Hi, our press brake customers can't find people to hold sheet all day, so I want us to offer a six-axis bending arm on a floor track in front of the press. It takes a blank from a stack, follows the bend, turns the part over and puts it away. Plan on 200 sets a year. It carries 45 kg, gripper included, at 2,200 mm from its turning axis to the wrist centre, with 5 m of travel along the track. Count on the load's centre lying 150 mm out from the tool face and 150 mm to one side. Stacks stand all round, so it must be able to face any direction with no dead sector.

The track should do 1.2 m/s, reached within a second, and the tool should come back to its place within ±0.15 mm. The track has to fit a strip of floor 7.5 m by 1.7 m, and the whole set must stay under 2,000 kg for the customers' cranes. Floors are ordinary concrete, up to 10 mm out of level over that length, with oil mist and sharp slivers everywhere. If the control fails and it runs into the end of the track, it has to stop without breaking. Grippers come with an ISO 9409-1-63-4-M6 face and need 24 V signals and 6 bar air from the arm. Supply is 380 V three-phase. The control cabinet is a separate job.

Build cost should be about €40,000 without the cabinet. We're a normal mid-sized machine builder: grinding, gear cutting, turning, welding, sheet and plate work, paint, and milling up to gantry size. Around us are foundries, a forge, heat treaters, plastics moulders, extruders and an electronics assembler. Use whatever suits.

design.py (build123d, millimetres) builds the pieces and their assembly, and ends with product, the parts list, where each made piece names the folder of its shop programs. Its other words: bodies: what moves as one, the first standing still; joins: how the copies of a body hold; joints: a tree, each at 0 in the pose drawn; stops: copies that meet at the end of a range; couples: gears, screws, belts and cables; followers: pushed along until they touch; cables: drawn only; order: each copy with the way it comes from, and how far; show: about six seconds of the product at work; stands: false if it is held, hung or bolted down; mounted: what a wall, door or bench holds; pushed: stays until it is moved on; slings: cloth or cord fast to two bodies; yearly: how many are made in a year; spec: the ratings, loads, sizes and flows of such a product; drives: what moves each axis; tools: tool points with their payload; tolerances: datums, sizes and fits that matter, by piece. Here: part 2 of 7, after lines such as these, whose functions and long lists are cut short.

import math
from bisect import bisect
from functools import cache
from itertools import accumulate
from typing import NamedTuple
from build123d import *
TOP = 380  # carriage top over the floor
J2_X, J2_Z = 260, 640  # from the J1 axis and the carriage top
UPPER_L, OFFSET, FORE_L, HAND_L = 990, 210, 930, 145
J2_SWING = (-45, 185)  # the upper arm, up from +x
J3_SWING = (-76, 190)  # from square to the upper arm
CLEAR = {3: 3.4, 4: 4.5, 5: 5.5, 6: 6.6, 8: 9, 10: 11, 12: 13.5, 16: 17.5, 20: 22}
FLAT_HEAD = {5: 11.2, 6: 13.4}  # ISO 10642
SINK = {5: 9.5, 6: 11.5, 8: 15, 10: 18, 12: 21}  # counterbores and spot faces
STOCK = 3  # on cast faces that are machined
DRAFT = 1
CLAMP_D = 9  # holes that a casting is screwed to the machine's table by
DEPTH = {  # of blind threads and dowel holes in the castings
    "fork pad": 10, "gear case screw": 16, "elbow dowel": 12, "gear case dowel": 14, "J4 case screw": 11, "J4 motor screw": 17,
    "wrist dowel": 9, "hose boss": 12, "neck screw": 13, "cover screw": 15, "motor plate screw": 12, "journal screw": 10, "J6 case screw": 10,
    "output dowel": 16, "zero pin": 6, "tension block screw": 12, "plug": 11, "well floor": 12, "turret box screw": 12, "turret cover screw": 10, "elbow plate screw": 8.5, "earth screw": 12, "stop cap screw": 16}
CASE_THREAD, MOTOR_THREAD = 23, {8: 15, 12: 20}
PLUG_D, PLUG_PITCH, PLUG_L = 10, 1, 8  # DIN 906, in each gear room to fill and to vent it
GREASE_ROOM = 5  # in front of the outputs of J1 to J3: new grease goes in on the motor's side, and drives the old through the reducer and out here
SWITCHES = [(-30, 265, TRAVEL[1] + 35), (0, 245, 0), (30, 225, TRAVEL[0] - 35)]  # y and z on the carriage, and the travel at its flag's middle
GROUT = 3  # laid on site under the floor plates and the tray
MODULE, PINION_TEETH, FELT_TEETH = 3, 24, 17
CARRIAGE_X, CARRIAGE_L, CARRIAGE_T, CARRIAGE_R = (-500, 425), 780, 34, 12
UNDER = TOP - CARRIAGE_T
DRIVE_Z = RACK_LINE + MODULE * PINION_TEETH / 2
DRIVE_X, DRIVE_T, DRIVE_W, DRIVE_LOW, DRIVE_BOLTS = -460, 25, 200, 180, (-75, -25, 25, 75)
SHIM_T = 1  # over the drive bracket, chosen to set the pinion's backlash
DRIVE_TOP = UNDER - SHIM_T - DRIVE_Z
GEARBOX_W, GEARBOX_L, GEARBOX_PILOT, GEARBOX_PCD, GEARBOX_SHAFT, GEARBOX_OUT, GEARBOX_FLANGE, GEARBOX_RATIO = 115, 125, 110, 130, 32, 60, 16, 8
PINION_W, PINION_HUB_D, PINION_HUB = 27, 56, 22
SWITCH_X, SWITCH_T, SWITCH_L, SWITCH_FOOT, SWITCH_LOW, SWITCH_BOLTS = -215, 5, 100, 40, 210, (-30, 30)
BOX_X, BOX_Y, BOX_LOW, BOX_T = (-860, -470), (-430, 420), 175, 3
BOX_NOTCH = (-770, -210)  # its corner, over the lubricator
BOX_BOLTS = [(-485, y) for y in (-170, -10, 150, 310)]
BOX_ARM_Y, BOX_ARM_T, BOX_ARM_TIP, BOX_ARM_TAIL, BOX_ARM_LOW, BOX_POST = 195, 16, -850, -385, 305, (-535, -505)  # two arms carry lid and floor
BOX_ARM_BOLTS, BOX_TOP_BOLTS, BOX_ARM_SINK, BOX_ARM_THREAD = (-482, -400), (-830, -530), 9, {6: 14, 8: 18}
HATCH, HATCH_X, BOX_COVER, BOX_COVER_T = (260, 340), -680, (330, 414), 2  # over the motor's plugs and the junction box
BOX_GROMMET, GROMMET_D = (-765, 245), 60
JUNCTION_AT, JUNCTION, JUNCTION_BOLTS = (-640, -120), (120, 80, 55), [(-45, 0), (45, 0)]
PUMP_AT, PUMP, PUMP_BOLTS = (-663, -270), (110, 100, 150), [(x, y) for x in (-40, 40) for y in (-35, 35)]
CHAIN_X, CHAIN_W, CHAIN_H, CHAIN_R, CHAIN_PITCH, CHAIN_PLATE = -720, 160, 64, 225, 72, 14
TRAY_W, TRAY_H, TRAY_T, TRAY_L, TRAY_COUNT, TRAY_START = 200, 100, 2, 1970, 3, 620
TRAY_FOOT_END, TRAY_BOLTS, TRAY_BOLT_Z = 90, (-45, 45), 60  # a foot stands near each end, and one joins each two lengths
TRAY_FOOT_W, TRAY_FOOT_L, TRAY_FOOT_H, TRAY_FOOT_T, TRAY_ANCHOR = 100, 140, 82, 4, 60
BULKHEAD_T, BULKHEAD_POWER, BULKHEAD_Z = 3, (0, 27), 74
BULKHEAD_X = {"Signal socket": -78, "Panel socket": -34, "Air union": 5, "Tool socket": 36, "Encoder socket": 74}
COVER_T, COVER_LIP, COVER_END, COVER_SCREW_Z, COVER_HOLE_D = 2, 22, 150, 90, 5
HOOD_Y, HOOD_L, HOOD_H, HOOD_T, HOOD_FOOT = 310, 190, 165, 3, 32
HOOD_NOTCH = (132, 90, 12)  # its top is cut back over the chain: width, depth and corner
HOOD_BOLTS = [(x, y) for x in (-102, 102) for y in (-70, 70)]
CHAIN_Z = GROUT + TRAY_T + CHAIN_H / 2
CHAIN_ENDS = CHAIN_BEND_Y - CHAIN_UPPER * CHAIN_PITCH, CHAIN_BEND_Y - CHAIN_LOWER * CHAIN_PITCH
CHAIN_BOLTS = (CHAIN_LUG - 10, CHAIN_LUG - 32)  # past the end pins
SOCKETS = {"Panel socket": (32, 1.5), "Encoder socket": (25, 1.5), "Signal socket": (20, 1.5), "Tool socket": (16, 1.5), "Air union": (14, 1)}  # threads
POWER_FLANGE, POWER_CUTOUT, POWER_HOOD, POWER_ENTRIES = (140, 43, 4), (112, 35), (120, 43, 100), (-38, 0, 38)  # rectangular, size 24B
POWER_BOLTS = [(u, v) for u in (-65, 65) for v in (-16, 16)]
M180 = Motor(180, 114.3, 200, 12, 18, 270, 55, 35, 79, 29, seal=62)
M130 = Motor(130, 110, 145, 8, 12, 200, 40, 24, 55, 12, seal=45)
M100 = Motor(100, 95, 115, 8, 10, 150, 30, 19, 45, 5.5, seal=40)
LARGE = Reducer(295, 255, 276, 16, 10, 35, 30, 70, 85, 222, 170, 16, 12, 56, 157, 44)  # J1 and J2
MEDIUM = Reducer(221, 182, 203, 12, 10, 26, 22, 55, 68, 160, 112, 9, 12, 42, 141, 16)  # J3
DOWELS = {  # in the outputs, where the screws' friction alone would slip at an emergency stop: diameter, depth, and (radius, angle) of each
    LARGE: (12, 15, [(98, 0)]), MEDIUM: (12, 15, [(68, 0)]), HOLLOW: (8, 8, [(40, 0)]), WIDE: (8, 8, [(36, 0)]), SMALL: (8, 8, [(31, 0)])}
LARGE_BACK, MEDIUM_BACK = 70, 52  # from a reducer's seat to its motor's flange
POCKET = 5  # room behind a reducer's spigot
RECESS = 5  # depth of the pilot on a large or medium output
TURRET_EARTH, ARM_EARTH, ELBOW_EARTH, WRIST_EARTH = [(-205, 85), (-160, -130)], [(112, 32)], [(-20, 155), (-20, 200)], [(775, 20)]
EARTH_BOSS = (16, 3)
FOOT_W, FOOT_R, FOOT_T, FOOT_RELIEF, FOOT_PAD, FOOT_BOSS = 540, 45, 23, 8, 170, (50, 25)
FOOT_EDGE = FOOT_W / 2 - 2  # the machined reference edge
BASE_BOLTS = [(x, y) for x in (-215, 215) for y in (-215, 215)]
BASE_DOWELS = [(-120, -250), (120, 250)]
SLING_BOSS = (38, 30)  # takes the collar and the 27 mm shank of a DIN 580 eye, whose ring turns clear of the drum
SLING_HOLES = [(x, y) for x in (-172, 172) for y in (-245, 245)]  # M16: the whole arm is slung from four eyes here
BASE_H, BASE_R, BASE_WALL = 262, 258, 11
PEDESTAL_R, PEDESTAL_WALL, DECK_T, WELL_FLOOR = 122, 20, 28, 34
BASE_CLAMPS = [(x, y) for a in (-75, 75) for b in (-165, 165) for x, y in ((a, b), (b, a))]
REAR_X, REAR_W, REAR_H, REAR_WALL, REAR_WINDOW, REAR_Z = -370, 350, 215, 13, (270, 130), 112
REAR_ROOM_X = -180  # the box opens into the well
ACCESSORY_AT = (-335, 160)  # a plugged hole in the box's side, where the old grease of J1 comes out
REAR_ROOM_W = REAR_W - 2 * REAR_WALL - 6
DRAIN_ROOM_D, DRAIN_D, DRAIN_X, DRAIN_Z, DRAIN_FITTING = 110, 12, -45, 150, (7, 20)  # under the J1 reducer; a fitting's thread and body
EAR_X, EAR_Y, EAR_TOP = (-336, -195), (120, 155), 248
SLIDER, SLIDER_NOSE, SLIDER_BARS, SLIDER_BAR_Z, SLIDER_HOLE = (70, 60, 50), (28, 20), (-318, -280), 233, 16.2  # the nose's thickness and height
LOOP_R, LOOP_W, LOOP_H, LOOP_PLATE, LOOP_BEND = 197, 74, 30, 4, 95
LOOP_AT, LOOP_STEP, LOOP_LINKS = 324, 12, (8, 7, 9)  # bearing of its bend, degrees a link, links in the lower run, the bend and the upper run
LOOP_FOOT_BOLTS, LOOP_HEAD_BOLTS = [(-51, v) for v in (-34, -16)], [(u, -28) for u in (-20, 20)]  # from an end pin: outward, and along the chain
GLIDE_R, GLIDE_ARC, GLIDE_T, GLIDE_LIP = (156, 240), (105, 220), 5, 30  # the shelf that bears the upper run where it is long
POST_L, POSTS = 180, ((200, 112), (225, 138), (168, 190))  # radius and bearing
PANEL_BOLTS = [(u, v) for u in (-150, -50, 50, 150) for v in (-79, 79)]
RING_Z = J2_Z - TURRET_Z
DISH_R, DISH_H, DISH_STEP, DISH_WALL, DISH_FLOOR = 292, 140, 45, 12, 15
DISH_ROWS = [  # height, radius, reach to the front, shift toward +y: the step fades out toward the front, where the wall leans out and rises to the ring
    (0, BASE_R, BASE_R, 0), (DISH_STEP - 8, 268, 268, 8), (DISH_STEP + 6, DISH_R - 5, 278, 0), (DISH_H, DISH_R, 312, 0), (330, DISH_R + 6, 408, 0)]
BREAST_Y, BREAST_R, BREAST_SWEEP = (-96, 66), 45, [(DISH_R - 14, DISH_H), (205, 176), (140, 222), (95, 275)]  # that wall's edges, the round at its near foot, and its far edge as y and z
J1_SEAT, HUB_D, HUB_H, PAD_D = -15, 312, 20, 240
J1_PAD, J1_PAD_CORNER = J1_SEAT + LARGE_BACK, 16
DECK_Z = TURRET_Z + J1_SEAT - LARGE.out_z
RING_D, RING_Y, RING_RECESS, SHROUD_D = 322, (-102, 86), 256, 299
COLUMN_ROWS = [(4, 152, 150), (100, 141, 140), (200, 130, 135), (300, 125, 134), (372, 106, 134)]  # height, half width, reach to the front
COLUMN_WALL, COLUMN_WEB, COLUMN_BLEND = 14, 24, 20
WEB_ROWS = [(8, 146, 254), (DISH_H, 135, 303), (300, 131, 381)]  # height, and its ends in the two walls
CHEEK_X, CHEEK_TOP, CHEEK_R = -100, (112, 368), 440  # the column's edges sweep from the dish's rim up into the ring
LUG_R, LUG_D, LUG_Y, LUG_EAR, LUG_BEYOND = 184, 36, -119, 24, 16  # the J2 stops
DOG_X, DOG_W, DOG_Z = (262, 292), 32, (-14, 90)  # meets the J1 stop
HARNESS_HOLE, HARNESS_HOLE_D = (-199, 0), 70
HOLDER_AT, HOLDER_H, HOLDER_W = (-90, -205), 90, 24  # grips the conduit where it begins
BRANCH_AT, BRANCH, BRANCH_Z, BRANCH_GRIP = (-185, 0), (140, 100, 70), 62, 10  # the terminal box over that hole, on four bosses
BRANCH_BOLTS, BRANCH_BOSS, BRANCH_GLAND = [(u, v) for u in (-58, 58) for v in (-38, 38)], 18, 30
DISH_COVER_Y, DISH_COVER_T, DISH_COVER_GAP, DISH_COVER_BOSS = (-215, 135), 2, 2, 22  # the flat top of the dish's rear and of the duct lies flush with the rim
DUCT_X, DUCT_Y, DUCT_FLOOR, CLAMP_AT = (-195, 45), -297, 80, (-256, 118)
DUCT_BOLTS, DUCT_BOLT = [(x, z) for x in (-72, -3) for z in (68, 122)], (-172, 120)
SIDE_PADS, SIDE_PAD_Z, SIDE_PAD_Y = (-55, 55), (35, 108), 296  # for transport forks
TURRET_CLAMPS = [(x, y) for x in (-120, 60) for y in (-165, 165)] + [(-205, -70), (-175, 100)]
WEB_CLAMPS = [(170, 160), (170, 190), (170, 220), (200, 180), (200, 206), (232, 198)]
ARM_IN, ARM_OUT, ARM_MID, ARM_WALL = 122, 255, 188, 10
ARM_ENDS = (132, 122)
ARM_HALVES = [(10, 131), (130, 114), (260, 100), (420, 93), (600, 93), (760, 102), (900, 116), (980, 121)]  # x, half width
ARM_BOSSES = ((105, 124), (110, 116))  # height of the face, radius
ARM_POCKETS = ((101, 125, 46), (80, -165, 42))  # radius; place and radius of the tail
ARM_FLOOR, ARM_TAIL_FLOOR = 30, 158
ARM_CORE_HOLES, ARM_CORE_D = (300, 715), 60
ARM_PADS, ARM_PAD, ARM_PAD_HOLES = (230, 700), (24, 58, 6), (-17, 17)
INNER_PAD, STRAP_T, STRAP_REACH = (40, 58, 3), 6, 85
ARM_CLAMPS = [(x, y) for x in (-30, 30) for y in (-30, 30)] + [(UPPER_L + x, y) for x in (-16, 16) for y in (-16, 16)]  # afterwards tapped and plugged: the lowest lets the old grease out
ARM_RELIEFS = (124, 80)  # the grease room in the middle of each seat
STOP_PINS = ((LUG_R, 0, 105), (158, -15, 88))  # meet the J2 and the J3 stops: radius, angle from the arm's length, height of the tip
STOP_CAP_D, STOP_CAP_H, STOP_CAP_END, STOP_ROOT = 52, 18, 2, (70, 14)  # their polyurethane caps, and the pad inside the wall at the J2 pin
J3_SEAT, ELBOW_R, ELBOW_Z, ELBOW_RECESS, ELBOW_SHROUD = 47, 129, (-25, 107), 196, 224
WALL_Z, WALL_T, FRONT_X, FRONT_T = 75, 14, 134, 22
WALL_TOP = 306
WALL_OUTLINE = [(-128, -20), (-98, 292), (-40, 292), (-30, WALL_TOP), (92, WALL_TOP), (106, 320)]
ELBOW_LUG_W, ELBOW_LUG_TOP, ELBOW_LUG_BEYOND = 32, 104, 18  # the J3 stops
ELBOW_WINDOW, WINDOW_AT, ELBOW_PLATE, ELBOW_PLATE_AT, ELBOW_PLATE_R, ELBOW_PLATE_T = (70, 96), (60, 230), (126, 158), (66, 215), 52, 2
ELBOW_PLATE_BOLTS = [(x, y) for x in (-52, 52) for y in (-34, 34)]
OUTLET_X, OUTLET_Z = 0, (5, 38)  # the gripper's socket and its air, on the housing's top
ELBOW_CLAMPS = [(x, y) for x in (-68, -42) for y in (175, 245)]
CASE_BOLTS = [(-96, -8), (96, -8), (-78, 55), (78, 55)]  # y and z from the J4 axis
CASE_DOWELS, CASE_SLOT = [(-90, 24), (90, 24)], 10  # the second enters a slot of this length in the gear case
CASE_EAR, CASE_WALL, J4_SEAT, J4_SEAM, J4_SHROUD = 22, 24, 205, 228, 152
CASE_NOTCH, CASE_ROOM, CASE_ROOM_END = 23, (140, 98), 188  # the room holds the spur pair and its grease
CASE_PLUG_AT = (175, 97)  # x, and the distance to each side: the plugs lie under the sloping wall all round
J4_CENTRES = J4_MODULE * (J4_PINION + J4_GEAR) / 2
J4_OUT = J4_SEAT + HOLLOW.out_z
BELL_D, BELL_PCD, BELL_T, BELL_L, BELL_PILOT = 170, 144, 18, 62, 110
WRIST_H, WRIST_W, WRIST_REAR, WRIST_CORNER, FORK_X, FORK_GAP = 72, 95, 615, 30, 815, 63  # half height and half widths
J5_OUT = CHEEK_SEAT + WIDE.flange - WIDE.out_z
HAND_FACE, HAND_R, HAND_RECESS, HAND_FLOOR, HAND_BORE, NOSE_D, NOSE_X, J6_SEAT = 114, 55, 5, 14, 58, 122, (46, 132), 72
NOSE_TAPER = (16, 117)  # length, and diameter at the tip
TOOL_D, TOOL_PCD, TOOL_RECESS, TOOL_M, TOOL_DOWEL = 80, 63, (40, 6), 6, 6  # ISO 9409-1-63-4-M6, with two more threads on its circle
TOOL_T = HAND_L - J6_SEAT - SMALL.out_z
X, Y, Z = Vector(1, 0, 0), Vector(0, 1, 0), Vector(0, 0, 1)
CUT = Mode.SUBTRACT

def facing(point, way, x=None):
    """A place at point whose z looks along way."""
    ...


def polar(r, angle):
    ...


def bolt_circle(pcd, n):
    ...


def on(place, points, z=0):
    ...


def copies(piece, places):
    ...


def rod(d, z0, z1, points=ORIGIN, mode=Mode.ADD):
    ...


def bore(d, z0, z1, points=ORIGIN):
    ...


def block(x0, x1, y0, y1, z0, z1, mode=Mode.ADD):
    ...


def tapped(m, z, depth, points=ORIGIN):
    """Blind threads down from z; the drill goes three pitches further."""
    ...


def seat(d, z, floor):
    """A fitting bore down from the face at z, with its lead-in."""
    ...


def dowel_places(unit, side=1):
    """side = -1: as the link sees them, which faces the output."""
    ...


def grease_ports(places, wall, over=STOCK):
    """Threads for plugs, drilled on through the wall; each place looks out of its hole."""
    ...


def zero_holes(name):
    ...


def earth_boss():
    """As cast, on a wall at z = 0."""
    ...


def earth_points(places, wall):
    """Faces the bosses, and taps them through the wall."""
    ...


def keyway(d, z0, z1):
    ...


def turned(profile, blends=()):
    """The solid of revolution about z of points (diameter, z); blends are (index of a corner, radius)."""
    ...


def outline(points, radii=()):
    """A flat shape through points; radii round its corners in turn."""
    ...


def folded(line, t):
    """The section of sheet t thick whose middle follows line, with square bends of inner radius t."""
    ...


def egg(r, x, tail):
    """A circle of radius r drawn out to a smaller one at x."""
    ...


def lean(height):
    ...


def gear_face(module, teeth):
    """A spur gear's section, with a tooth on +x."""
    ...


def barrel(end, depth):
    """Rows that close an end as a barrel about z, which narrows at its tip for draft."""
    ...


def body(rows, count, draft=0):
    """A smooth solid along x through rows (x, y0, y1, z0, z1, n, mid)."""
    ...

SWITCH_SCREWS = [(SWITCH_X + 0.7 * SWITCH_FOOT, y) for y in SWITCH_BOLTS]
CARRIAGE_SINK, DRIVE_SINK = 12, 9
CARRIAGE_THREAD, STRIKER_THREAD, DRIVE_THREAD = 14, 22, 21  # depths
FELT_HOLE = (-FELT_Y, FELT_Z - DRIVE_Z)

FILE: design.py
def make_drive_bracket():
    """Hangs under the carriage; the gearbox seats on z = 0 and its axis is the origin."""
    with BuildPart() as bracket:
        block(-DRIVE_W / 2, DRIVE_W / 2, DRIVE_LOW - DRIVE_Z, DRIVE_TOP, -DRIVE_T, 0)
        seat(GEARBOX_PILOT, 0, -DRIVE_T)
        bore(CLEAR[8], -DRIVE_T, 0, bolt_circle(GEARBOX_PCD, 4))
        bore(SINK[8], -DRIVE_T, DRIVE_SINK - DRIVE_T, bolt_circle(GEARBOX_PCD, 4))
        bore(8, -DRIVE_T, 0, [FELT_HOLE])  # M8
        with Locations(facing((0, DRIVE_TOP, -DRIVE_T / 2), Y)):
            tapped(10, 0, DRIVE_THREAD, [(u, 0) for u in DRIVE_BOLTS])
    return bracket.part


def make_mesh_shim():
    with BuildPart() as shim:
        Box(DRIVE_T, DRIVE_W, SHIM_T, align=(Align.CENTER, Align.CENTER, Align.MIN))
        bore(CLEAR[10], 0, SHIM_T, [(0, v) for v in DRIVE_BOLTS])
    return shim.part


def pinion_blank(module, teeth, width, hub_d, hub, shaft):
    """Teeth from z = 0 up, and the hub below them."""
    tip = module * (teeth + 2)
    return ((shaft, -hub, 0.5), (hub_d, -hub, 0.5), (hub_d, 0), (tip, 0), (tip, width), (shaft, width, 0.5))


TRACK_PINION = (MODULE, PINION_TEETH, PINION_W, PINION_HUB_D, PINION_HUB, GEARBOX_SHAFT)


def pinion(module, teeth, width, hub_d, hub, shaft, m):
    with BuildPart() as gear:
        add(turned(pinion_blank(module, teeth, width, hub_d, hub, shaft)))
        extrude(Face(Wire.make_circle(module * teeth), [gear_face(module, teeth).outer_wire()]), width, dir=Z, mode=CUT)
        keyway(shaft, -hub, width)
        with Locations(facing((0, 0, -hub / 2), X)):
            bore(m, 0, hub_d)  # set screw on the key
    return gear.part


def make_track_pinion():
    return pinion(*TRACK_PINION, 8)


def make_switch_bracket():
    """Drawn in its place under the carriage."""
    x, z = SWITCH_X + SWITCH_T / 2, UNDER - SWITCH_T / 2
    with BuildPart() as bracket:
        extrude(Plane.XZ * folded([(SWITCH_X + SWITCH_FOOT, z), (x, z), (x, SWITCH_LOW)], SWITCH_T), SWITCH_L / 2, both=True)
        bore(CLEAR[6], UNDER - SWITCH_T, UNDER, SWITCH_SCREWS)
        with Locations(facing((SWITCH_X, 0, 0), X)):
            bore(12, 0, SWITCH_T, [(y, z) for y, z, _ in SWITCHES])  # M12 x 1
    return bracket.part


BOX_TOP_SCREWS = [(x, y) for x in BOX_TOP_BOLTS for y in (-BOX_ARM_Y, BOX_ARM_Y)]
BOX_POST_SCREWS = [(sum(BOX_POST) / 2, y) for y in (-BOX_ARM_Y, BOX_ARM_Y)]
BOX_ARM_HOLES = [  # thread, and the place that looks out of it
    *((8, facing((x, UNDER, 0), Y)) for x in BOX_ARM_BOLTS), *((6, facing((x, TOP, 0), Y)) for x in BOX_TOP_BOLTS), (6, facing((BOX_POST_SCREWS[0][0], BOX_LOW + BOX_T, 0), -Y))]


def box_arm_outline():
    """A tongue under the carriage, a bar under the lid and a post on the floor; y is the height over the floor."""
    (outer, inner), edge, floor = BOX_POST, CARRIAGE_X[0] - 3, BOX_LOW + BOX_T
    return outline([
        (BOX_ARM_TIP, TOP), (edge, TOP), (edge, UNDER), (BOX_ARM_TAIL, UNDER), (BOX_ARM_TAIL, BOX_ARM_LOW), (inner, BOX_ARM_LOW), (inner, floor), (outer, floor), (outer, UNDER - 20), (BOX_ARM_TIP, TOP - 25)],
        (0, 0, 2, 0, 0, 15, 0, 0, 25))


def make_box_arm():
    with BuildPart() as arm:
        extrude(box_arm_outline(), BOX_ARM_T / 2, both=True)
        for m, place in BOX_ARM_HOLES:
            with Locations(place):
                tapped(m, 0, BOX_ARM_THREAD[m])
    return arm.part


def make_box_shell():
    """Floor, outer wall and end wall of the side box; drawn in its place."""
    (x0, x1), (y0, y1), low, relief = BOX_X, BOX_Y, BOX_LOW + BOX_T / 2, 3 * BOX_T
    with BuildPart() as shell:
        extrude(Plane.XZ.offset(-y0) * folded([(x1, low), (x0 + BOX_T / 2, low), (x0 + BOX_T / 2, TOP)], BOX_T), y1 - y0 - relief, dir=Y)
        extrude(Plane.YZ.offset(x0 + relief) * folded([(y1 - 2 * relief, low), (y1 - BOX_T / 2, low), (y1 - BOX_T / 2, TOP)], BOX_T), x1 - x0 - relief, dir=X)
        bore(CLEAR[6], BOX_LOW, BOX_LOW + BOX_T, [(x + u, y + v) for (x, y), bolts in ((PUMP_AT, PUMP_BOLTS), (JUNCTION_AT, JUNCTION_BOLTS)) for u, v in bolts] + BOX_POST_SCREWS)
    return shell.part


HOOD_SCREWS = [(CHAIN_X + u, HOOD_Y + v) for u, v in HOOD_BOLTS]


def make_box_lid():
    (x0, x1), (y0, y1), (nx, ny) = BOX_X, BOX_Y, BOX_NOTCH
    with BuildPart() as lid:
        extrude(outline([(x0, y0), (nx, y0), (nx, ny), (x1, ny), (x1, y1), (x0, y1)], (0, 5, 10, 5, 5)), BOX_T)
        bore(CLEAR[6], 0, BOX_T, BOX_BOLTS + HOOD_SCREWS + BOX_TOP_SCREWS)
        bore(GROMMET_D, 0, BOX_T, [BOX_GROMMET])
        with BuildSketch(), Locations((HATCH_X, 0)):
            RectangleRounded(*HATCH, 15)
        extrude(amount=BOX_T, mode=CUT)
    return lid.part


def make_box_cover():
    with BuildPart() as cover:
        with BuildSketch(), Locations((HATCH_X, 0)):
            RectangleRounded(*BOX_COVER, 8)
        extrude(amount=BOX_COVER_T)
        bore(CLEAR[6], 0, BOX_COVER_T, BOX_TOP_SCREWS)
    return cover.part


def make_chain_hood():
    """Holds the drag chain's moving end, on the box lid."""
    side, low, top = (CHAIN_W + HOOD_T) / 2, HOOD_T / 2, HOOD_H - HOOD_T / 2
    with BuildPart() as hood:
        extrude(Plane.XZ * folded([(-side - HOOD_FOOT, low), (-side, low), (-side, top), (side, top), (side, low), (side + HOOD_FOOT, low)], HOOD_T), HOOD_L / 2, both=True)
        with BuildSketch(Plane.XY.offset(HOOD_H)), Locations((0, HOOD_L / 2)):
            RectangleRounded(HOOD_NOTCH[0], 2 * HOOD_NOTCH[1], HOOD_NOTCH[2])
        extrude(amount=-HOOD_T, mode=CUT)
        bore(CLEAR[6], 0, HOOD_T, HOOD_BOLTS)
        with Locations(facing((0, CHAIN_ENDS[0] - HOOD_Y, CHAIN_Z + 2 * CHAIN_R - TOP - BOX_T), X)):
            bore(CLEAR[6], -CHAIN_W, CHAIN_W, [(-u, 0) for u in CHAIN_BOLTS])
    return hood.part


TRAY_MIDS = [TRAY_START - (k + 0.5) * TRAY_L for k in range(TRAY_COUNT)]
TRAY_JOINTS = [y + TRAY_L / 2 for y in TRAY_MIDS[1:]]
TRAY_END = TRAY_START - TRAY_COUNT * TRAY_L
COVER_HOLES = [way * (TRAY_L / 2 - COVER_END) for way in (-1, 1)]  # in a tray's walls
COVER_Z = TRAY_H + COVER_T  # its underside, which leaves room for its bends


def make_chain_tray():
    side = (TRAY_W - TRAY_T) / 2
    with BuildPart() as tray:
        extrude(Plane.XZ * folded([(-side, TRAY_H), (-side, TRAY_T / 2), (side, TRAY_T / 2), (side, TRAY_H)], TRAY_T), TRAY_L / 2, both=True)
        with Locations(facing((0, 0, 0), X)):
            bore(CLEAR[6], -TRAY_W, TRAY_W, [(way * (TRAY_L / 2 - TRAY_FOOT_END) + u, TRAY_BOLT_Z) for way in (-1, 1) for u in TRAY_BOLTS])
            bore(CLEAR[6], -TRAY_W, 0, [(CHAIN_ENDS[1] - u - TRAY_MIDS[1], CHAIN_Z - GROUT) for u in CHAIN_BOLTS])
            bore(4, -TRAY_W, TRAY_W, [(y, COVER_SCREW_Z) for y in COVER_HOLES])  # M4, left bare
    return tray.part


def socket_holes(t, power, rounds):
    """Cuts a panel for the rectangular socket at power, and for the round ones, which are {name: place}."""
    (u, v), (wide, high) = power, POWER_CUTOUT
    extrude(Pos(u, v) * outline([(a * wide / 2, b * high / 2) for a, b in ((1, 1), (-1, 1), (-1, -1), (1, -1))], (2, 2, 2, 2)), t, mode=CUT)
    bore(4, 0, t, [(u + a, v + b) for a, b in POWER_BOLTS])  # M4
    for name, place in rounds.items():
        bore(SOCKETS[name][0] + 0.5, 0, t, [place])


BULKHEAD_HOLES = {name: (x, BULKHEAD_Z) for name, x in BULKHEAD_X.items()}


def make_tray_bulkhead():
    """Closes the tray's far end and carries the sockets."""
    with BuildPart() as plate:
        block(-TRAY_W / 2, TRAY_W / 2, 0, TRAY_H, 0, BULKHEAD_T)
        socket_holes(BULKHEAD_T, BULKHEAD_POWER, BULKHEAD_HOLES)
    return plate.part


COVER_SCREWS = [(y, COVER_SCREW_Z - COVER_Z) for y in COVER_HOLES]


def make_tray_cover():
    """Its screws keep fingers out, and earth it through its bare zinc."""
    side, top = (TRAY_W + COVER_T) / 2, COVER_T / 2
    with BuildPart() as cover:
        extrude(Plane.XZ * folded([(-side, -COVER_LIP), (-side, top), (side, top), (side, -COVER_LIP)], COVER_T), TRAY_L / 2 - 1, both=True)
        with Locations(facing((0, 0, 0), X)):
            bore(COVER_HOLE_D, -TRAY_W, TRAY_W, COVER_SCREWS)
    return cover.part


def make_tray_foot():
    half = TRAY_FOOT_T / 2
    with BuildPart() as foot:
        extrude(Plane.XZ * folded([(-TRAY_FOOT_W, half), (-half, half), (-half, TRAY_FOOT_H - 4)], TRAY_FOOT_T), TRAY_FOOT_L / 2, both=True)
        bore(CLEAR[12], 0, TRAY_FOOT_T, [(-TRAY_ANCHOR, 0)])
        with Locations(facing((0, 0, TRAY_BOLT_Z), X)):
            bore(CLEAR[6], -TRAY_FOOT_T, 0, [(u, 0) for u in TRAY_BOLTS])
    return foot.part


# ======== The arm's castings: each as it is poured, then as it is machined ========
BASE_FLARE = lean(BASE_H - FOOT_T)
PANEL_FACE = facing((REAR_X, 0, REAR_Z), -X, -Y)
ACCESSORY_FACE = facing((ACCESSORY_AT[0], lean(ACCESSORY_AT[1] - FOOT_RELIEF) - REAR_W / 2, ACCESSORY_AT[1]), -Y)
EAR_FACE = facing((0, -EAR_Y[1], SLIDER_BAR_Z), -Y)
DRAIN_PORT = facing((-PEDESTAL_R - 0.5, 0, DRAIN_Z), -X)
DRAIN_L = PEDESTAL_R + DRAIN_X + 3
LOOP_Z = WELL_FLOOR + LOOP_H / 2
LOOP_FOOT, LOOP_HEAD = (Rot(0, 0, LOOP_AT - links * LOOP_STEP) * Pos(LOOP_R, 0, LOOP_Z + rise) for links, rise in zip(LOOP_LINKS[::2], (0, 2 * LOOP_BEND)))  # the end pins
LOOP_FOOT_HOLES = on(LOOP_FOOT, LOOP_FOOT_BOLTS, -LOOP_H / 2)
POST_HOLES = [polar(*post) for post in POSTS]
ZEROS = {  # the zero pose: upper arm upright, forearm and hand level
    "Base": [facing((0, -BASE_R, BASE_H - 12), -Y)],
    "Turret": [facing((0, -BASE_R, 10), -Y), facing((J2_X + RING_D / 2, RING_Y[0] + 12, RING_Z), X)],
    "Upper arm": [facing((0, -ARM_BOSSES[0][1], ARM_BOSSES[0][0] + 8), -Y), Pos(UPPER_L) * Rot(0, 0, 135) * facing((ARM_BOSSES[1][1], 0, ARM_BOSSES[1][0] + 8), X)],
    "Elbow housing": [Rot(0, 0, 225) * facing((ELBOW_R, 0, ELBOW_Z[1] - 10), X)],
    "Gear case": [facing((J4_SEAM - 10, 89, 0), Y)],
    "J4 flange": [facing((BELL_D / 2, 0, J4_SEAM + 12 - J4_OUT), X)],
    "Wrist housing": [facing((FORE_L, WRIST_H, -FORK_GAP - 7), Y)],
    "Hand": [facing((0, HAND_R, 10 - J5_OUT), Y), facing((NOSE_X[1] - NOSE_TAPER[0] - 8, NOSE_D / 2, 0), Y)],
    "Tool flange": [facing((TOOL_D / 2, 0, TOOL_T - 7), X)],
}


@cache
def base_casting():
    top, deck, hollow = BASE_H + STOCK, DECK_Z - DECK_T - 2, 2 * (PEDESTAL_R - PEDESTAL_WALL)
    rim, well = DECK_Z + RECESS + STOCK, BASE_R - BASE_WALL
    with BuildPart() as base:
        with BuildSketch(Plane.XY.offset(FOOT_RELIEF)):
            RectangleRounded(FOOT_W, FOOT_W, FOOT_R)
        extrude(amount=FOOT_T - FOOT_RELIEF, taper=DRAFT)
        fillet(base.faces().sort_by(Axis.Z)[-1].edges(), 3)
        with BuildSketch(Plane.XY.offset(FOOT_RELIEF)), GridLocations(FOOT_W - FOOT_PAD - 2, FOOT_W - FOOT_PAD - 2, 2, 2):
            RectangleRounded(FOOT_PAD, FOOT_PAD, FOOT_R)
        extrude(amount=-FOOT_RELIEF - STOCK, taper=2 * DRAFT)
        add(turned((
            (0, FOOT_T - 3), (2 * (BASE_R + BASE_FLARE), FOOT_T - 3), (2 * BASE_R, top), (2 * well, top), (2 * (well - BASE_FLARE), WELL_FLOOR), (2 * (PEDESTAL_R + lean(rim)), WELL_FLOOR),
            (2 * PEDESTAL_R, rim), (LARGE.out_d - 2 * STOCK, rim), (LARGE.out_d - 2 * STOCK - 1, DECK_Z + STOCK), (0, DECK_Z + STOCK)), ((4, 5), (5, 12))))
        add(turned(((0, 0), (hollow + 2 * lean(deck), 0), (hollow, deck), (0, deck)), ((2, 8),)), mode=CUT)
        for (d, high), points in ((FOOT_BOSS, BASE_BOLTS), (SLING_BOSS, SLING_HOLES)):
            add([Pos(x, y) * turned(((0, FOOT_T - 3), (d + 2, FOOT_T - 3), (d, high + STOCK), (0, high + STOCK))) for x, y in points])
        add(connector_box())
        with BuildSketch(PANEL_FACE * Pos(0, 0, -REAR_WALL)):
            RectangleRounded(REAR_ROOM_W, 2 * (REAR_Z - FOOT_T) - 2, 14)
        extrude(amount=REAR_X + REAR_WALL - REAR_ROOM_X, mode=CUT)
        with BuildSketch(PANEL_FACE):
            RectangleRounded(*REAR_WINDOW, 16)
        extrude(amount=-REAR_WALL - 1, mode=CUT)
    return base.part


def connector_box():
    """The box behind the base, with the stop's ears, which run into the drum; its rear face is square, for the panel."""
    with BuildPart() as box:
        with BuildSketch(Plane.XY.offset(FOOT_RELIEF)), Locations((REAR_X + 90, 0)):
            Rectangle(200, REAR_W)
        extrude(amount=REAR_H - FOOT_RELIEF, taper=DRAFT)
        fillet(box.faces().sort_by(Axis.Z)[-1].edges().filter_by(Axis.X), 14)
        with BuildSketch(Plane.XY.offset(REAR_H)), Locations([(sum(EAR_X) / 2, side * sum(EAR_Y) / 2) for side in (-1, 1)]):
            RectangleRounded(EAR_X[1] - EAR_X[0], EAR_Y[1] - EAR_Y[0], 4)
        extrude(amount=EAR_TOP - REAR_H, taper=DRAFT)
        block(REAR_X - 20, REAR_X, -REAR_W, REAR_W, 0, BASE_H, CUT)
        bore(2 * BASE_R - BASE_WALL, 0, BASE_H)
    return box.part


def make_base():
    with BuildPart() as base:
        add(base_casting())
        block(-FOOT_W, FOOT_W, -FOOT_W, FOOT_W, -2 * STOCK, 0, CUT)
        block(FOOT_EDGE, FOOT_W, -FOOT_W, FOOT_W, 0, FOOT_T + 1, CUT)
        bore(FOOT_W, BASE_H, BASE_H + 2 * STOCK)
        bore(2 * PEDESTAL_R + 10, DECK_Z + RECESS, DECK_Z + RECESS + 2 * STOCK)
        seat(LARGE.out_d, DECK_Z + RECESS, DECK_Z)  # the output is set in liquid gasket, between the drain room and its screws
        bore(CLEAR[LARGE.out_m], DECK_Z - DECK_T, DECK_Z, bolt_circle(LARGE.out_pcd, LARGE.out_n))
        bore(SINK[LARGE.out_m], DECK_Z - DECK_T - 5, DECK_Z - DECK_T, bolt_circle(LARGE.out_pcd, LARGE.out_n))
        bore(FOOT_BOSS[0] + 4, FOOT_BOSS[1], FOOT_BOSS[1] + 2 * STOCK, BASE_BOLTS)
        bore(CLEAR[20], 0, FOOT_BOSS[1], BASE_BOLTS)
        bore(12, 0, FOOT_T, BASE_DOWELS)  # H7, finished together with the carriage's
        bore(SLING_BOSS[0] + 4, SLING_BOSS[1], SLING_BOSS[1] + 2 * STOCK, SLING_HOLES)
        bore(16, 0, SLING_BOSS[1], SLING_HOLES)  # M16
        bore(DRAIN_ROOM_D, DECK_Z - GREASE_ROOM, DECK_Z)
        bore(DRAIN_D, DRAIN_Z - DRAIN_D / 2, DECK_Z, [(DRAIN_X, 0)])
        grease_ports([DRAIN_PORT], DRAIN_L)
        with Locations(LOOP_FOOT_HOLES + on(Location(), POST_HOLES, WELL_FLOOR)):
            tapped(6, 0, DEPTH["well floor"])
        bore(DOWELS[LARGE][0], DECK_Z - DEPTH["output dowel"], DECK_Z, dowel_places(LARGE, -1))  # H7
        bore(CLAMP_D, -STOCK, WELL_FLOOR, BASE_CLAMPS)
        zero_holes("Base")
        with Locations(EAR_FACE):
            bore(SLIDER_HOLE, -EAR_Y[1], 0, [(x, 0) for x in SLIDER_BARS])
            bore(16, -2 * EAR_Y[1], -EAR_Y[1], [(x, 0) for x in SLIDER_BARS])  # M16
        with Locations(ACCESSORY_FACE):
            bore(PLUG_D, -REAR_WALL - 1, 1)  # M10 x 1
        with Locations(PANEL_FACE):
            bore(6, -REAR_WALL - 1, 0, PANEL_BOLTS)  # M6
    return base.part


SLIDER_HALF = (SLIDER[2] - SLIDER_NOSE[1]) / 2
SLIDER_HOLES = [(x - sum(SLIDER_BARS) / 2, 0) for x in SLIDER_BARS]


def make_stop_slider():
    """The origin lies between its bars, which run along y."""
    wide, long, high = SLIDER
    with BuildPart() as slider:
        block(-wide / 2, wide / 2, -long / 2, long / 2, -SLIDER_HALF, high - SLIDER_HALF)
        for side in (-1, 1):
            block(-wide, wide, side * SLIDER_NOSE[0] / 2, side * long, SLIDER_HALF, high, CUT)
        with Locations(facing((0, 0, 0), -Y)):
            bore(SLIDER_HOLE, -long, long, SLIDER_HOLES)
    return slider.part


def make_loop_shelf():
    """About the J1 axis; its ends are turned down, to lead the chain on."""
    (inner, outer), (start, end), mid = GLIDE_R, GLIDE_ARC, GLIDE_T / 2
    with BuildPart() as shelf:
        with BuildSketch():
            with BuildLine():
                for r in GLIDE_R:
                    CenterArc((0, 0), r, start, end - start)
                for bearing in GLIDE_ARC:
                    Line(polar(inner, bearing), polar(outer, bearing))
            make_face()
        extrude(amount=GLIDE_T, dir=Z)
        for bearing, reach in ((start, -2 * GLIDE_T), (end, 2 * GLIDE_T)):
            lip = Plane.YZ.offset(inner) * folded([(0, mid), (reach, mid), (reach, GLIDE_T - GLIDE_LIP)], GLIDE_T)
            extrude(Rot(0, 0, bearing) * lip, outer - inner, dir=polar(1, bearing))
        with Locations(on(Location(), POST_HOLES, GLIDE_T)):
            CounterSinkHole(CLEAR[6] / 2, FLAT_HEAD[6] / 2, GLIDE_T, 90)
    return shelf.part


J1_FACE = facing((0, 0, J1_SEAT), -Z)  # the reducers' seats in the turret, looking toward their outputs
J2_FACE = facing((J2_X, 0, RING_Z), -Y)
DUCT_FACE = facing((0, DUCT_Y, 0), -Y)
LUGS = [polar(LUG_R, J2_SWING[0] - LUG_BEYOND), polar(LUG_R, J2_SWING[1] + LUG_BEYOND)]
J1_PORTS = [Pos(*polar(116, a), J1_PAD - 4) for a in (150, 210)]
J2_PORTS = on(J2_FACE * facing((0, 0, -LARGE_BACK), -Z), [(0, v) for v in (-108, 108)])
LARGE_WALL = LARGE_BACK - LARGE.spigot - POCKET  # between a motor and its reducer's grease
TURRET_POINTS = on(Location(), TURRET_EARTH, DISH_FLOOR + EARTH_BOSS[1])
LOOP_HEAD_HOLES = on(Pos(0, 0, DISH_FLOOR - LOOP_HEAD.position.Z) * LOOP_HEAD, LOOP_HEAD_BOLTS)
BRANCH_SCREWS = [(BRANCH_AT[0] + u, BRANCH_AT[1] + v) for u, v in BRANCH_BOLTS]
DISH_COVER_Z = DISH_H - DISH_COVER_T
DISH_COVER_BOLTS = [*(polar(DISH_R - DISH_WALL - 8, a) for a in (158, 185, 212)), *((x, DUCT_Y + DISH_WALL + 7) for x in (-150, -52))]


def drive_room(unit, motor, back, mouth):
    """What a core leaves free for a reducer and its motor's pilot, behind the seat at z = 0."""
    pocket, pilot = unit.body_d - 2 * STOCK, motor.pilot - 2 * STOCK
    return turned(((0, mouth), (pocket, mouth), (pocket, -unit.spigot - POCKET + STOCK), (pilot, -unit.spigot - POCKET + STOCK), (pilot, -back - 2 * STOCK), (0, -back - 2 * STOCK)))


def drive_seats(unit, motor, back, pad_d=None):
    """Machines the seats of a reducer at z = 0 and of its motor behind it, on a round pad or one of the motor's own square."""
    # Both bores are cut in one clamping and gauged to H7. Both flanges are set in liquid gasket, and the room between them is filled with grease
    seat(unit.body_d, 0, -unit.spigot - POCKET)
    tapped(unit.m, 0, CASE_THREAD, bolt_circle(unit.pcd, unit.n))
    with Locations(facing((0, 0, -back), -Z)):
        bore(pad_d + 4, 0, 2 * STOCK) if pad_d else block(-motor.frame / 2, motor.frame / 2, -motor.frame / 2, motor.frame / 2, 0, STOCK, CUT)
        seat(motor.pilot, 0, -back)
        tapped(motor.m, 0, MOTOR_THREAD[motor.m], bolt_circle(motor.pcd, 4))


def dish_section(z, r, front, y):
    """Round behind, and drawn out in front."""
    with BuildSketch(Plane((0, y, z))) as section:
        with BuildLine():
            EllipticalCenterArc((0, 0), front, r, -90, arc_size=180)
            ThreePointArc((0, r), (-r, 0), (0, -r))
        make_face()
    return section.sketch.face()


@cache
def dish_body(inset=0):
    """The dish as a solid, to the full height of its front; inset: from its outside."""
    lifts = (inset * DISH_FLOOR / DISH_WALL, inset, inset, 0, 0)
    sections = [dish_section(z + lift, r - inset, front - inset + lift / 4, y) for (z, r, front, y), lift in zip(DISH_ROWS, lifts)]
    with BuildPart() as dish:
        loft(sections[:3], ruled=True)
        loft(sections[2:])
    return dish.part

def over_dish():
    """What the dish's rim leaves free: level behind, and sweeping up to the ring in front."""
    (near, far), top, wide = BREAST_Y, DISH_ROWS[-1][0] + 5, 2 * DISH_R
    with BuildPart() as free:
        block(-wide, wide, -wide, wide, DISH_H, top)
        with BuildSketch(Plane.YZ):
            with BuildLine():
                sweep = Spline(*BREAST_SWEEP, (far, top), tangents=((-1, 0.4), (-0.4, 1)))
                Polyline(sweep @ 1, (near, top), (near, DISH_H + BREAST_R))
                foot = RadiusArc((near, DISH_H + BREAST_R), (near - BREAST_R, DISH_H), BREAST_R)
                Line(foot @ 1, sweep @ 0)
            make_face()
        extrude(amount=wide, dir=X, mode=CUT)
    return free.part


def column_body(inset):
    rows = [(z, inset - half, half - inset, 2 * CHEEK_X, front - inset, 4, CHEEK_X - 10) for z, half, front in COLUMN_ROWS]
    return facing((0, 0, 0), X, Z) * body(rows, 9)


def shoulder_column():
    """A flaring wall that wraps round the front of the J1 motor and carries the J2 ring."""
    hollow = split(column_body(COLUMN_WALL), Plane.XY.offset(J1_PAD - 4), mode=Mode.PRIVATE)
    with BuildPart() as column:
        add(column_body(0))
        add(hollow, mode=CUT)
        with BuildSketch(Plane.XZ):
            with BuildLine():
                Polyline((CHEEK_X, DISH_H), (CHEEK_X, 0), (J2_X, 0), (J2_X, CHEEK_TOP[1]), CHEEK_TOP)
                RadiusArc(CHEEK_TOP, (CHEEK_X, DISH_H), CHEEK_R)
            make_face()
        extrude(amount=DISH_R, both=True, mode=Mode.INTERSECT)
        fillet([e for e in column.faces().filter_by(GeomType.CYLINDER).edges() if e.length > 200 and hollow.distance_to(e @ 0.5) > 1], 8)
    return column.part


def shoulder_web():
    """From the column to the dish's front; it widens into both."""
    half, r, sections = COLUMN_WEB / 2, COLUMN_BLEND, []
    for z, rear, front in WEB_ROWS:
        side = [(rear - 1, half + r + 1), (rear, half + r + 1), (rear, half), (front, half), (front, half + r + 1), (front + 1, half + r + 1)]
        sections.append(Pos(0, 0, z) * outline(side + [(x, -y) for x, y in side[::-1]], (0, 0, r, r, 0, 0) * 2))
    with BuildPart() as web:
        loft(sections)
    return web.part


def turret_dish():
    """With the cable duct, the fork pads and the stop's dog."""
    wall = 2 * DISH_WALL
    with BuildPart() as outside:
        with BuildSketch(Plane.XY.offset(DISH_STEP + 2)), Locations((sum(DUCT_X) / 2, DUCT_Y + 60)):
            RectangleRounded(DUCT_X[1] - DUCT_X[0], 120, 8)
        extrude(amount=DISH_H - DISH_STEP - 2)
        with BuildSketch(Plane.XZ.offset(-SIDE_PAD_Y)), Locations([(x, sum(SIDE_PAD_Z) / 2) for x in SIDE_PADS]):
            SlotCenterToCenter(SIDE_PAD_Z[1] - SIDE_PAD_Z[0], 38, rotation=90)
        extrude(amount=SIDE_PAD_Y - BASE_R + 12)
        block(BASE_R - 8, DOG_X[1], -DOG_W / 2, DOG_W / 2, 0, DOG_Z[1])
        block(*DOG_X, -DOG_W / 2, DOG_W / 2, DOG_Z[0], 0)
    with BuildPart() as duct:
        with BuildSketch(Plane.XY.offset(DISH_STEP + 18)), Locations((sum(DUCT_X) / 2, DUCT_Y + 75)):
            RectangleRounded(DUCT_X[1] - DUCT_X[0] - wall, 150 - wall, 8)
        extrude(amount=DISH_H)
        block(0, 200, DUCT_Y + DISH_WALL, DUCT_Y + 85, DUCT_FLOOR, DISH_H + 1)
        block(DUCT_X[1] - 4, 200, DUCT_Y - 1, DUCT_Y + 85, DUCT_FLOOR, DISH_H + 1)
    with BuildPart() as dish:
        add(dish_body())
        add(outside.part)
        add([dish_body(DISH_WALL), over_dish(), duct.part], mode=CUT)
    return dish.part


def turret_hub():
    """The housing of the J1 reducer, with the motor's pad."""
    with BuildPart() as hub:
        add(turned(((0, J1_SEAT - STOCK), (HUB_D, J1_SEAT - STOCK), (HUB_D + 2, HUB_H), (LARGE.body_d + 28, HUB_H + 6), (LARGE.body_d + 22, J1_PAD - 4), (0, J1_PAD - 4)), ((2, 6), (4, 10))))
        with BuildSketch(Plane.XY.offset(J1_PAD - 5)) as motor_pad:
            Rectangle(M180.frame, M180.frame)
            chamfer(motor_pad.vertices(), J1_PAD_CORNER)
        extrude(amount=5 + STOCK)
    return hub.part


def shoulder_ring():
    """The solid J2 ring with its two stops; the front one stands on an ear."""
    near, far = RING_Y
    with BuildPart() as drum:
        add(turned(((0, -far), (RING_D, -far), (RING_D, -near, 2), (0, -near)), ((1, 14),)))
        with BuildSketch(Plane.XY.offset(-BREAST_Y[0] + 2)), Locations(Pos(LUGS[0]) * Rot(0, 0, J2_SWING[0] - LUG_BEYOND)):
            add(Pos(-LUG_D) * egg(LUG_D + 4, LUG_D, LUG_D / 2 + 2))
        extrude(amount=-LUG_EAR)
        rod(LUG_D, -BREAST_Y[0], -LUG_Y, LUGS)
    return J2_FACE * drum.part


@cache
def turret_casting():
    (near, far), pad, shroud = RING_Y, -LARGE_BACK - STOCK, SHROUD_D - 2 * STOCK
    posts = ((BRANCH_BOSS, DISH_FLOOR - 1, BRANCH_Z, BRANCH_SCREWS), (DISH_COVER_BOSS, DISH_STEP + 8, DISH_COVER_Z, DISH_COVER_BOLTS))
    bosses = [Pos(x, y) * turned(((0, low), (d + 2, low), (d, high), (0, high))) for d, low, high, points in posts for x, y in points]
    bosses += copies(earth_boss(), on(Location(), TURRET_EARTH, DISH_FLOOR))
    recess = turned(((0, -far - 20), (RING_RECESS + 60, -far - 20), (RING_RECESS, pad + 7), (PAD_D, pad + 7), (PAD_D, pad), (0, pad)))
    mouth = turned(((0, STOCK), (shroud, STOCK), (shroud, 10 - near), (0, 10 - near)))
    with BuildPart() as turret:
        add(turret_dish())
        bore(HARNESS_HOLE_D, -1, DISH_FLOOR + 1, [HARNESS_HOLE])
        add([turret_hub(), shoulder_ring(), *bosses])
        add(shoulder_web())
        add(shoulder_column())
        add([J2_FACE * recess, J2_FACE * mouth, *copies(drive_room(LARGE, M180, LARGE_BACK, 2 * STOCK), (J1_FACE, J2_FACE))], mode=CUT)
    return turret.part


def make_turret():
    with BuildPart() as turret:
        add(turret_casting())
        with Locations(J1_FACE):
            bore(HUB_D + 4, 0, 2 * STOCK)
            drive_seats(LARGE, M180, LARGE_BACK)
        with Locations(J2_FACE):
            bore(SHROUD_D, 0, -RING_Y[0] + 10)
            drive_seats(LARGE, M180, LARGE_BACK, PAD_D)
        bore(CLAMP_D, -1, DISH_FLOOR + 1, TURRET_CLAMPS)
        bore(8, -1, DISH_FLOOR + 1, [HOLDER_AT])  # M8
        with Locations(LOOP_HEAD_HOLES):
            bore(CLEAR[6], -DISH_FLOOR, 0)
        tapped(6, BRANCH_Z, DEPTH["turret box screw"], BRANCH_SCREWS)
        tapped(5, DISH_COVER_Z, DEPTH["turret cover screw"], DISH_COVER_BOLTS)
        earth_points(TURRET_POINTS, DISH_FLOOR)
        grease_ports(J1_PORTS + J2_PORTS, LARGE_WALL + 1)
        zero_holes("Turret")
        with Locations(facing((0, 0, 0), -Y)):
            bore(CLAMP_D, -COLUMN_WEB, COLUMN_WEB, WEB_CLAMPS)
        with Locations(DUCT_FACE):
            bore(6, -DISH_WALL - 1, 0, DUCT_BOLTS)  # M6
            bore(10, -DISH_WALL - 1, 0, [DUCT_BOLT])  # M10
        with Locations(facing((0, SIDE_PAD_Y, 0), Y)):
            tapped(10, 0, DEPTH["fork pad"], [(x, -z) for x in SIDE_PADS for z in SIDE_PAD_Z])
    return turret.part


ARM_JOINTS = ((0, LARGE, LARGE.out_z), (UPPER_L, MEDIUM, J3_SEAT + MEDIUM.out_z))  # place, reducer, height of its output face


def arm_rows(wall):
    return [(x, wall - half, half - wall, ARM_IN + wall, ARM_OUT - wall, 6, ARM_MID) for x, half in ARM_HALVES]


STOP_TIPS = [Pos(x) * Rot(0, 0, turn + angle) * Pos(r, 0, z) for x, turn, (r, angle, z) in zip((0, UPPER_L), (0, 180), STOP_PINS)]
CAP_SEATS = [facing(tip.position, -Z) for tip in STOP_TIPS]
ARM_POINTS = on(Location(), ARM_EARTH, ARM_TAIL_FLOOR + EARTH_BOSS[1])
ARM_PORTS = [Pos(x, y, ARM_JOINTS[x > UPPER_L / 2][2] + ARM_FLOOR + 2) for x, y in ARM_CLAMPS]
ARM_PAD_SCREWS = [(x, y) for x in ARM_PADS for y in ARM_PAD_HOLES]
STRAP_TOP = ARM_OUT - ARM_WALL - INNER_PAD[2]


def stop_pin_d(height):
    return LUG_D + 3 * lean(height)


@cache
def upper_arm_outside():
    rows, (low, high) = arm_rows(0), ARM_ENDS
    ends = barrel((-low, -low, low, *rows[0][3:]), low), barrel((UPPER_L + high, -high, high, *rows[0][3:]), -high)[::-1]
    with BuildPart() as arm:
        add(body(ends[0] + rows + ends[1], 40, 1.5))
        for (x, unit, out), (face, r) in zip(ARM_JOINTS, ARM_BOSSES):
            pilot, low = unit.out_d + 16, out - RECESS - STOCK
            step = ((pilot, low), (pilot + 2, face)) if face > out else ()
            add(Pos(x) * turned(((0, low), *step, (2 * r, face if step else low), (2 * r + 3, ARM_MID - 20), (0, ARM_MID - 20))))
        with BuildSketch(Plane.XY.offset(ARM_OUT - ARM_PAD[2])), Locations([(x, 0) for x in ARM_PADS]):  # for cable clamps
            RectangleRounded(*ARM_PAD[:2], 8)
        extrude(amount=2 * ARM_PAD[2], taper=5)
        for tip in STOP_TIPS:
            root = ARM_IN + 6 - tip.position.Z
            add(tip * turned(((0, 0), (stop_pin_d(0), 0), (stop_pin_d(root), root), (0, root))))
    return arm.part


@cache
def upper_arm_room():
    """The hollow, the two pockets and the core holes, each running on through the wall."""
    with BuildPart() as room:
        add(body(arm_rows(ARM_WALL)[1:-1], 16))
        add(Pos(LUG_R, 0, ARM_IN + ARM_WALL) * turned(((0, -2), (STOP_ROOT[0] + 30, -2), (STOP_ROOT[0], STOP_ROOT[1]), (0, STOP_ROOT[1]))), mode=CUT)
        for (x, _, out), (r, tail_x, tail) in zip(ARM_JOINTS, ARM_POCKETS):
            extrude(Pos(x, 0, ARM_TAIL_FLOOR) * egg(r, tail_x, tail), ARM_OUT - ARM_TAIL_FLOOR + 30, dir=Z, taper=-1.5)
            add(Pos(x) * turned(((0, out + ARM_FLOOR + 2), (2 * r - 6, out + ARM_FLOOR + 2), (2 * r - 3, ARM_MID), (0, ARM_MID)), ((1, 4),)))
        add([Pos(x) * turned(((0, ARM_IN - 30), (ARM_CORE_D - 3, ARM_IN - 30), (ARM_CORE_D + 1, ARM_MID), (0, ARM_MID))) for x in ARM_CORE_HOLES])
        with BuildSketch(Plane.XY.offset(STRAP_TOP)), Locations([(x, 0) for x in ARM_PADS]):
            RectangleRounded(*INNER_PAD[:2], 8)
        extrude(amount=2 * INNER_PAD[2], mode=CUT)
        add(copies(earth_boss(), on(Location(), ARM_EARTH, ARM_TAIL_FLOOR)), mode=CUT)
    return room.part


def make_upper_arm():
    # Both outputs are set in liquid gasket
    with BuildPart() as arm:
        add(upper_arm_outside())
        add(upper_arm_room(), mode=CUT)
        for (x, unit, out), relief in zip(ARM_JOINTS, ARM_RELIEFS):
            with Locations(facing((x, 0, out), -Z)):
                bore(2 * ARM_ENDS[0], RECESS, RECESS + 2 * STOCK)
                seat(unit.out_d, RECESS, 0)
                bore(relief, -GREASE_ROOM, 0)
                bore(CLEAR[unit.out_m], -ARM_FLOOR, 0, bolt_circle(unit.out_pcd, unit.out_n))
                bore(SINK[unit.out_m], -ARM_FLOOR - 5, -ARM_FLOOR, bolt_circle(unit.out_pcd, unit.out_n))
                bore(DOWELS[unit][0], -DEPTH["output dowel"], 0, dowel_places(unit, -1))  # H7
        zero_holes("Upper arm")
        with Locations(CAP_SEATS):
            tapped(8, 0, DEPTH["stop cap screw"])
        grease_ports(ARM_PORTS, ARM_FLOOR)
        bore(CLEAR[6], STRAP_TOP, ARM_OUT + ARM_PAD[2], ARM_PAD_SCREWS)
        with Locations(ARM_POINTS):
            bore(EARTH_BOSS[0] + 2, 0, 2 * STOCK)
            tapped(6, 0, DEPTH["earth screw"])
    return arm.part


J3_FACE = Pos(0, 0, J3_SEAT)
ELBOW_FRONT = facing((FRONT_X, OFFSET, 0), X)
ELBOW_PAD_D = 172
ELBOW_LUGS = [270 - j3 + STOP_PINS[1][1] + way * ELBOW_LUG_BEYOND for j3, way in zip(J3_SWING, (1, -1))]  # their bearings
J3_PORTS = on(J3_FACE * facing((0, 0, -MEDIUM_BACK), -Z), [(u, 0) for u in (-76, 76)])
MEDIUM_WALL = MEDIUM_BACK - MEDIUM.spigot - POCKET
ELBOW_POINTS = [facing((x, y, WALL_Z - WALL_T - EARTH_BOSS[1]), -Z, -X) for x, y in ELBOW_EARTH]
PLATE_SCREWS = [(ELBOW_PLATE_AT[0] + u, ELBOW_PLATE_AT[1] + v) for u, v in ELBOW_PLATE_BOLTS]
OUTLETS = [facing((OUTLET_X, WALL_TOP - lean(z - ELBOW_Z[0]), z), Vector(0, *polar(1, DRAFT))) for z in OUTLET_Z]
OUTLET_THREADS = (SOCKETS["Tool socket"], SOCKETS["Air union"])


@cache
def elbow_casting():
    (back, top), front, pad = ELBOW_Z, FRONT_X + STOCK + lean(WALL_Z - ELBOW_Z[0]), J3_SEAT - MEDIUM_BACK - STOCK
    edge = [*WALL_OUTLINE, (front, OFFSET + 110), (front, OFFSET - 110), (ELBOW_R - 12, 20)]
    inside = FRONT_X - FRONT_T
    with BuildPart() as elbow:
        extrude(Pos(0, 0, back) * outline(edge, (0, 14, 10, 10, 14, 14, 0, 0)), WALL_Z - back, taper=DRAFT)
        fillet([e for e in elbow.faces().sort_by(Axis.Z)[-1].edges() if e.center().X < FRONT_X and e.center().Y > OFFSET - 100], 6)
        with BuildSketch(Plane.XY.offset(back - 1)) as pocket:
            add(outline([(edge[0][0] + WALL_T + 6, 20), *((x + WALL_T + 2, y - WALL_T - 2) for x, y in edge[1:4]), (inside, WALL_TOP - WALL_T - 2), (inside, 20)]))
            Circle(ELBOW_R + 4, mode=CUT)
            fillet(pocket.vertices().filter_by(lambda v: v.Y > OFFSET), 12)
        extrude(amount=WALL_Z - WALL_T - back + 1, mode=CUT)
        with BuildSketch(Plane(ELBOW_FRONT)), Locations((0, back)):  # the way for the J4 motor and the cable tube
            RectangleRounded(M100.frame + 10, -4 * back, 10)
        extrude(amount=FRONT_T + 6, both=True, mode=CUT)
        with BuildSketch(), Locations(WINDOW_AT):
            RectangleRounded(*ELBOW_WINDOW, 30)
        extrude(amount=WALL_Z + 1, mode=CUT)
        add([at * Pos(0, 0, -EARTH_BOSS[1]) * earth_boss() for at in ELBOW_POINTS])
        for bearing, root in zip(ELBOW_LUGS, (back, WALL_Z - 2)):
            with BuildSketch(Plane.XY.offset(ELBOW_LUG_TOP)), Locations(Rot(0, 0, bearing) * Pos(STOP_PINS[1][0] - ELBOW_LUG_W / 2)):
                SlotCenterToCenter(ELBOW_LUG_W, ELBOW_LUG_W)
            extrude(amount=root - ELBOW_LUG_TOP, taper=-DRAFT)
        add(turned(((0, back), (2 * (ELBOW_R + lean(top - back)), back), (2 * ELBOW_R, top + STOCK), (0, top + STOCK))))
        add(turned(((0, back - 1), (ELBOW_RECESS + 8, back - 1), (ELBOW_RECESS, pad + 6), (ELBOW_PAD_D, pad + 6), (ELBOW_PAD_D, pad), (0, pad))), mode=CUT)
        bore(ELBOW_SHROUD - 2 * STOCK, J3_SEAT + STOCK, top + 10)
        add(J3_FACE * drive_room(MEDIUM, M130, MEDIUM_BACK, 2 * STOCK), mode=CUT)
    return elbow.part


def make_elbow_housing():
    with BuildPart() as elbow:
        add(elbow_casting())
        bore(2 * ELBOW_R + 6, ELBOW_Z[1], ELBOW_Z[1] + 2 * STOCK)
        with Locations(J3_FACE):
            bore(ELBOW_SHROUD, 0, ELBOW_Z[1])
            drive_seats(MEDIUM, M130, MEDIUM_BACK, ELBOW_PAD_D)
        with Locations(ELBOW_FRONT):
            block(-OFFSET, OFFSET, -OFFSET, OFFSET, 0, 3 * STOCK, CUT)
            tapped(10, 0, DEPTH["gear case screw"], CASE_BOLTS)
            bore(8, -DEPTH["elbow dowel"], 0, CASE_DOWELS)  # H7
        bore(CLAMP_D, 0, WALL_Z, ELBOW_CLAMPS)
        tapped(5, WALL_Z, DEPTH["elbow plate screw"], PLATE_SCREWS)
        for place, (d, _) in zip(OUTLETS, OUTLET_THREADS):
            with Locations(place):
                bore(d, -WALL_T - 4, 1)
        earth_points(ELBOW_POINTS, WALL_T)
        grease_ports(J3_PORTS, MEDIUM_WALL + 1)
        zero_holes("Elbow housing")
    return elbow.part


ALONG = facing((0, 0, 0), X)  # in the forearm's frames: z along the J4 axis, x up, y toward the viewer
J4_MOTOR = [(0, -J4_CENTRES)]
J4_MOTOR_BOLTS = [(u, v - J4_CENTRES) for u, v in bolt_circle(M100.pcd, 4)]
J4_PORTS = [facing((CASE_PLUG_AT[0], side * CASE_PLUG_AT[1], -CASE_ROOM[1] / 2), Y * side) for side in (-1, 1)]
J4_WALL = CASE_PLUG_AT[1] - CASE_ROOM[0] / 2 + 2
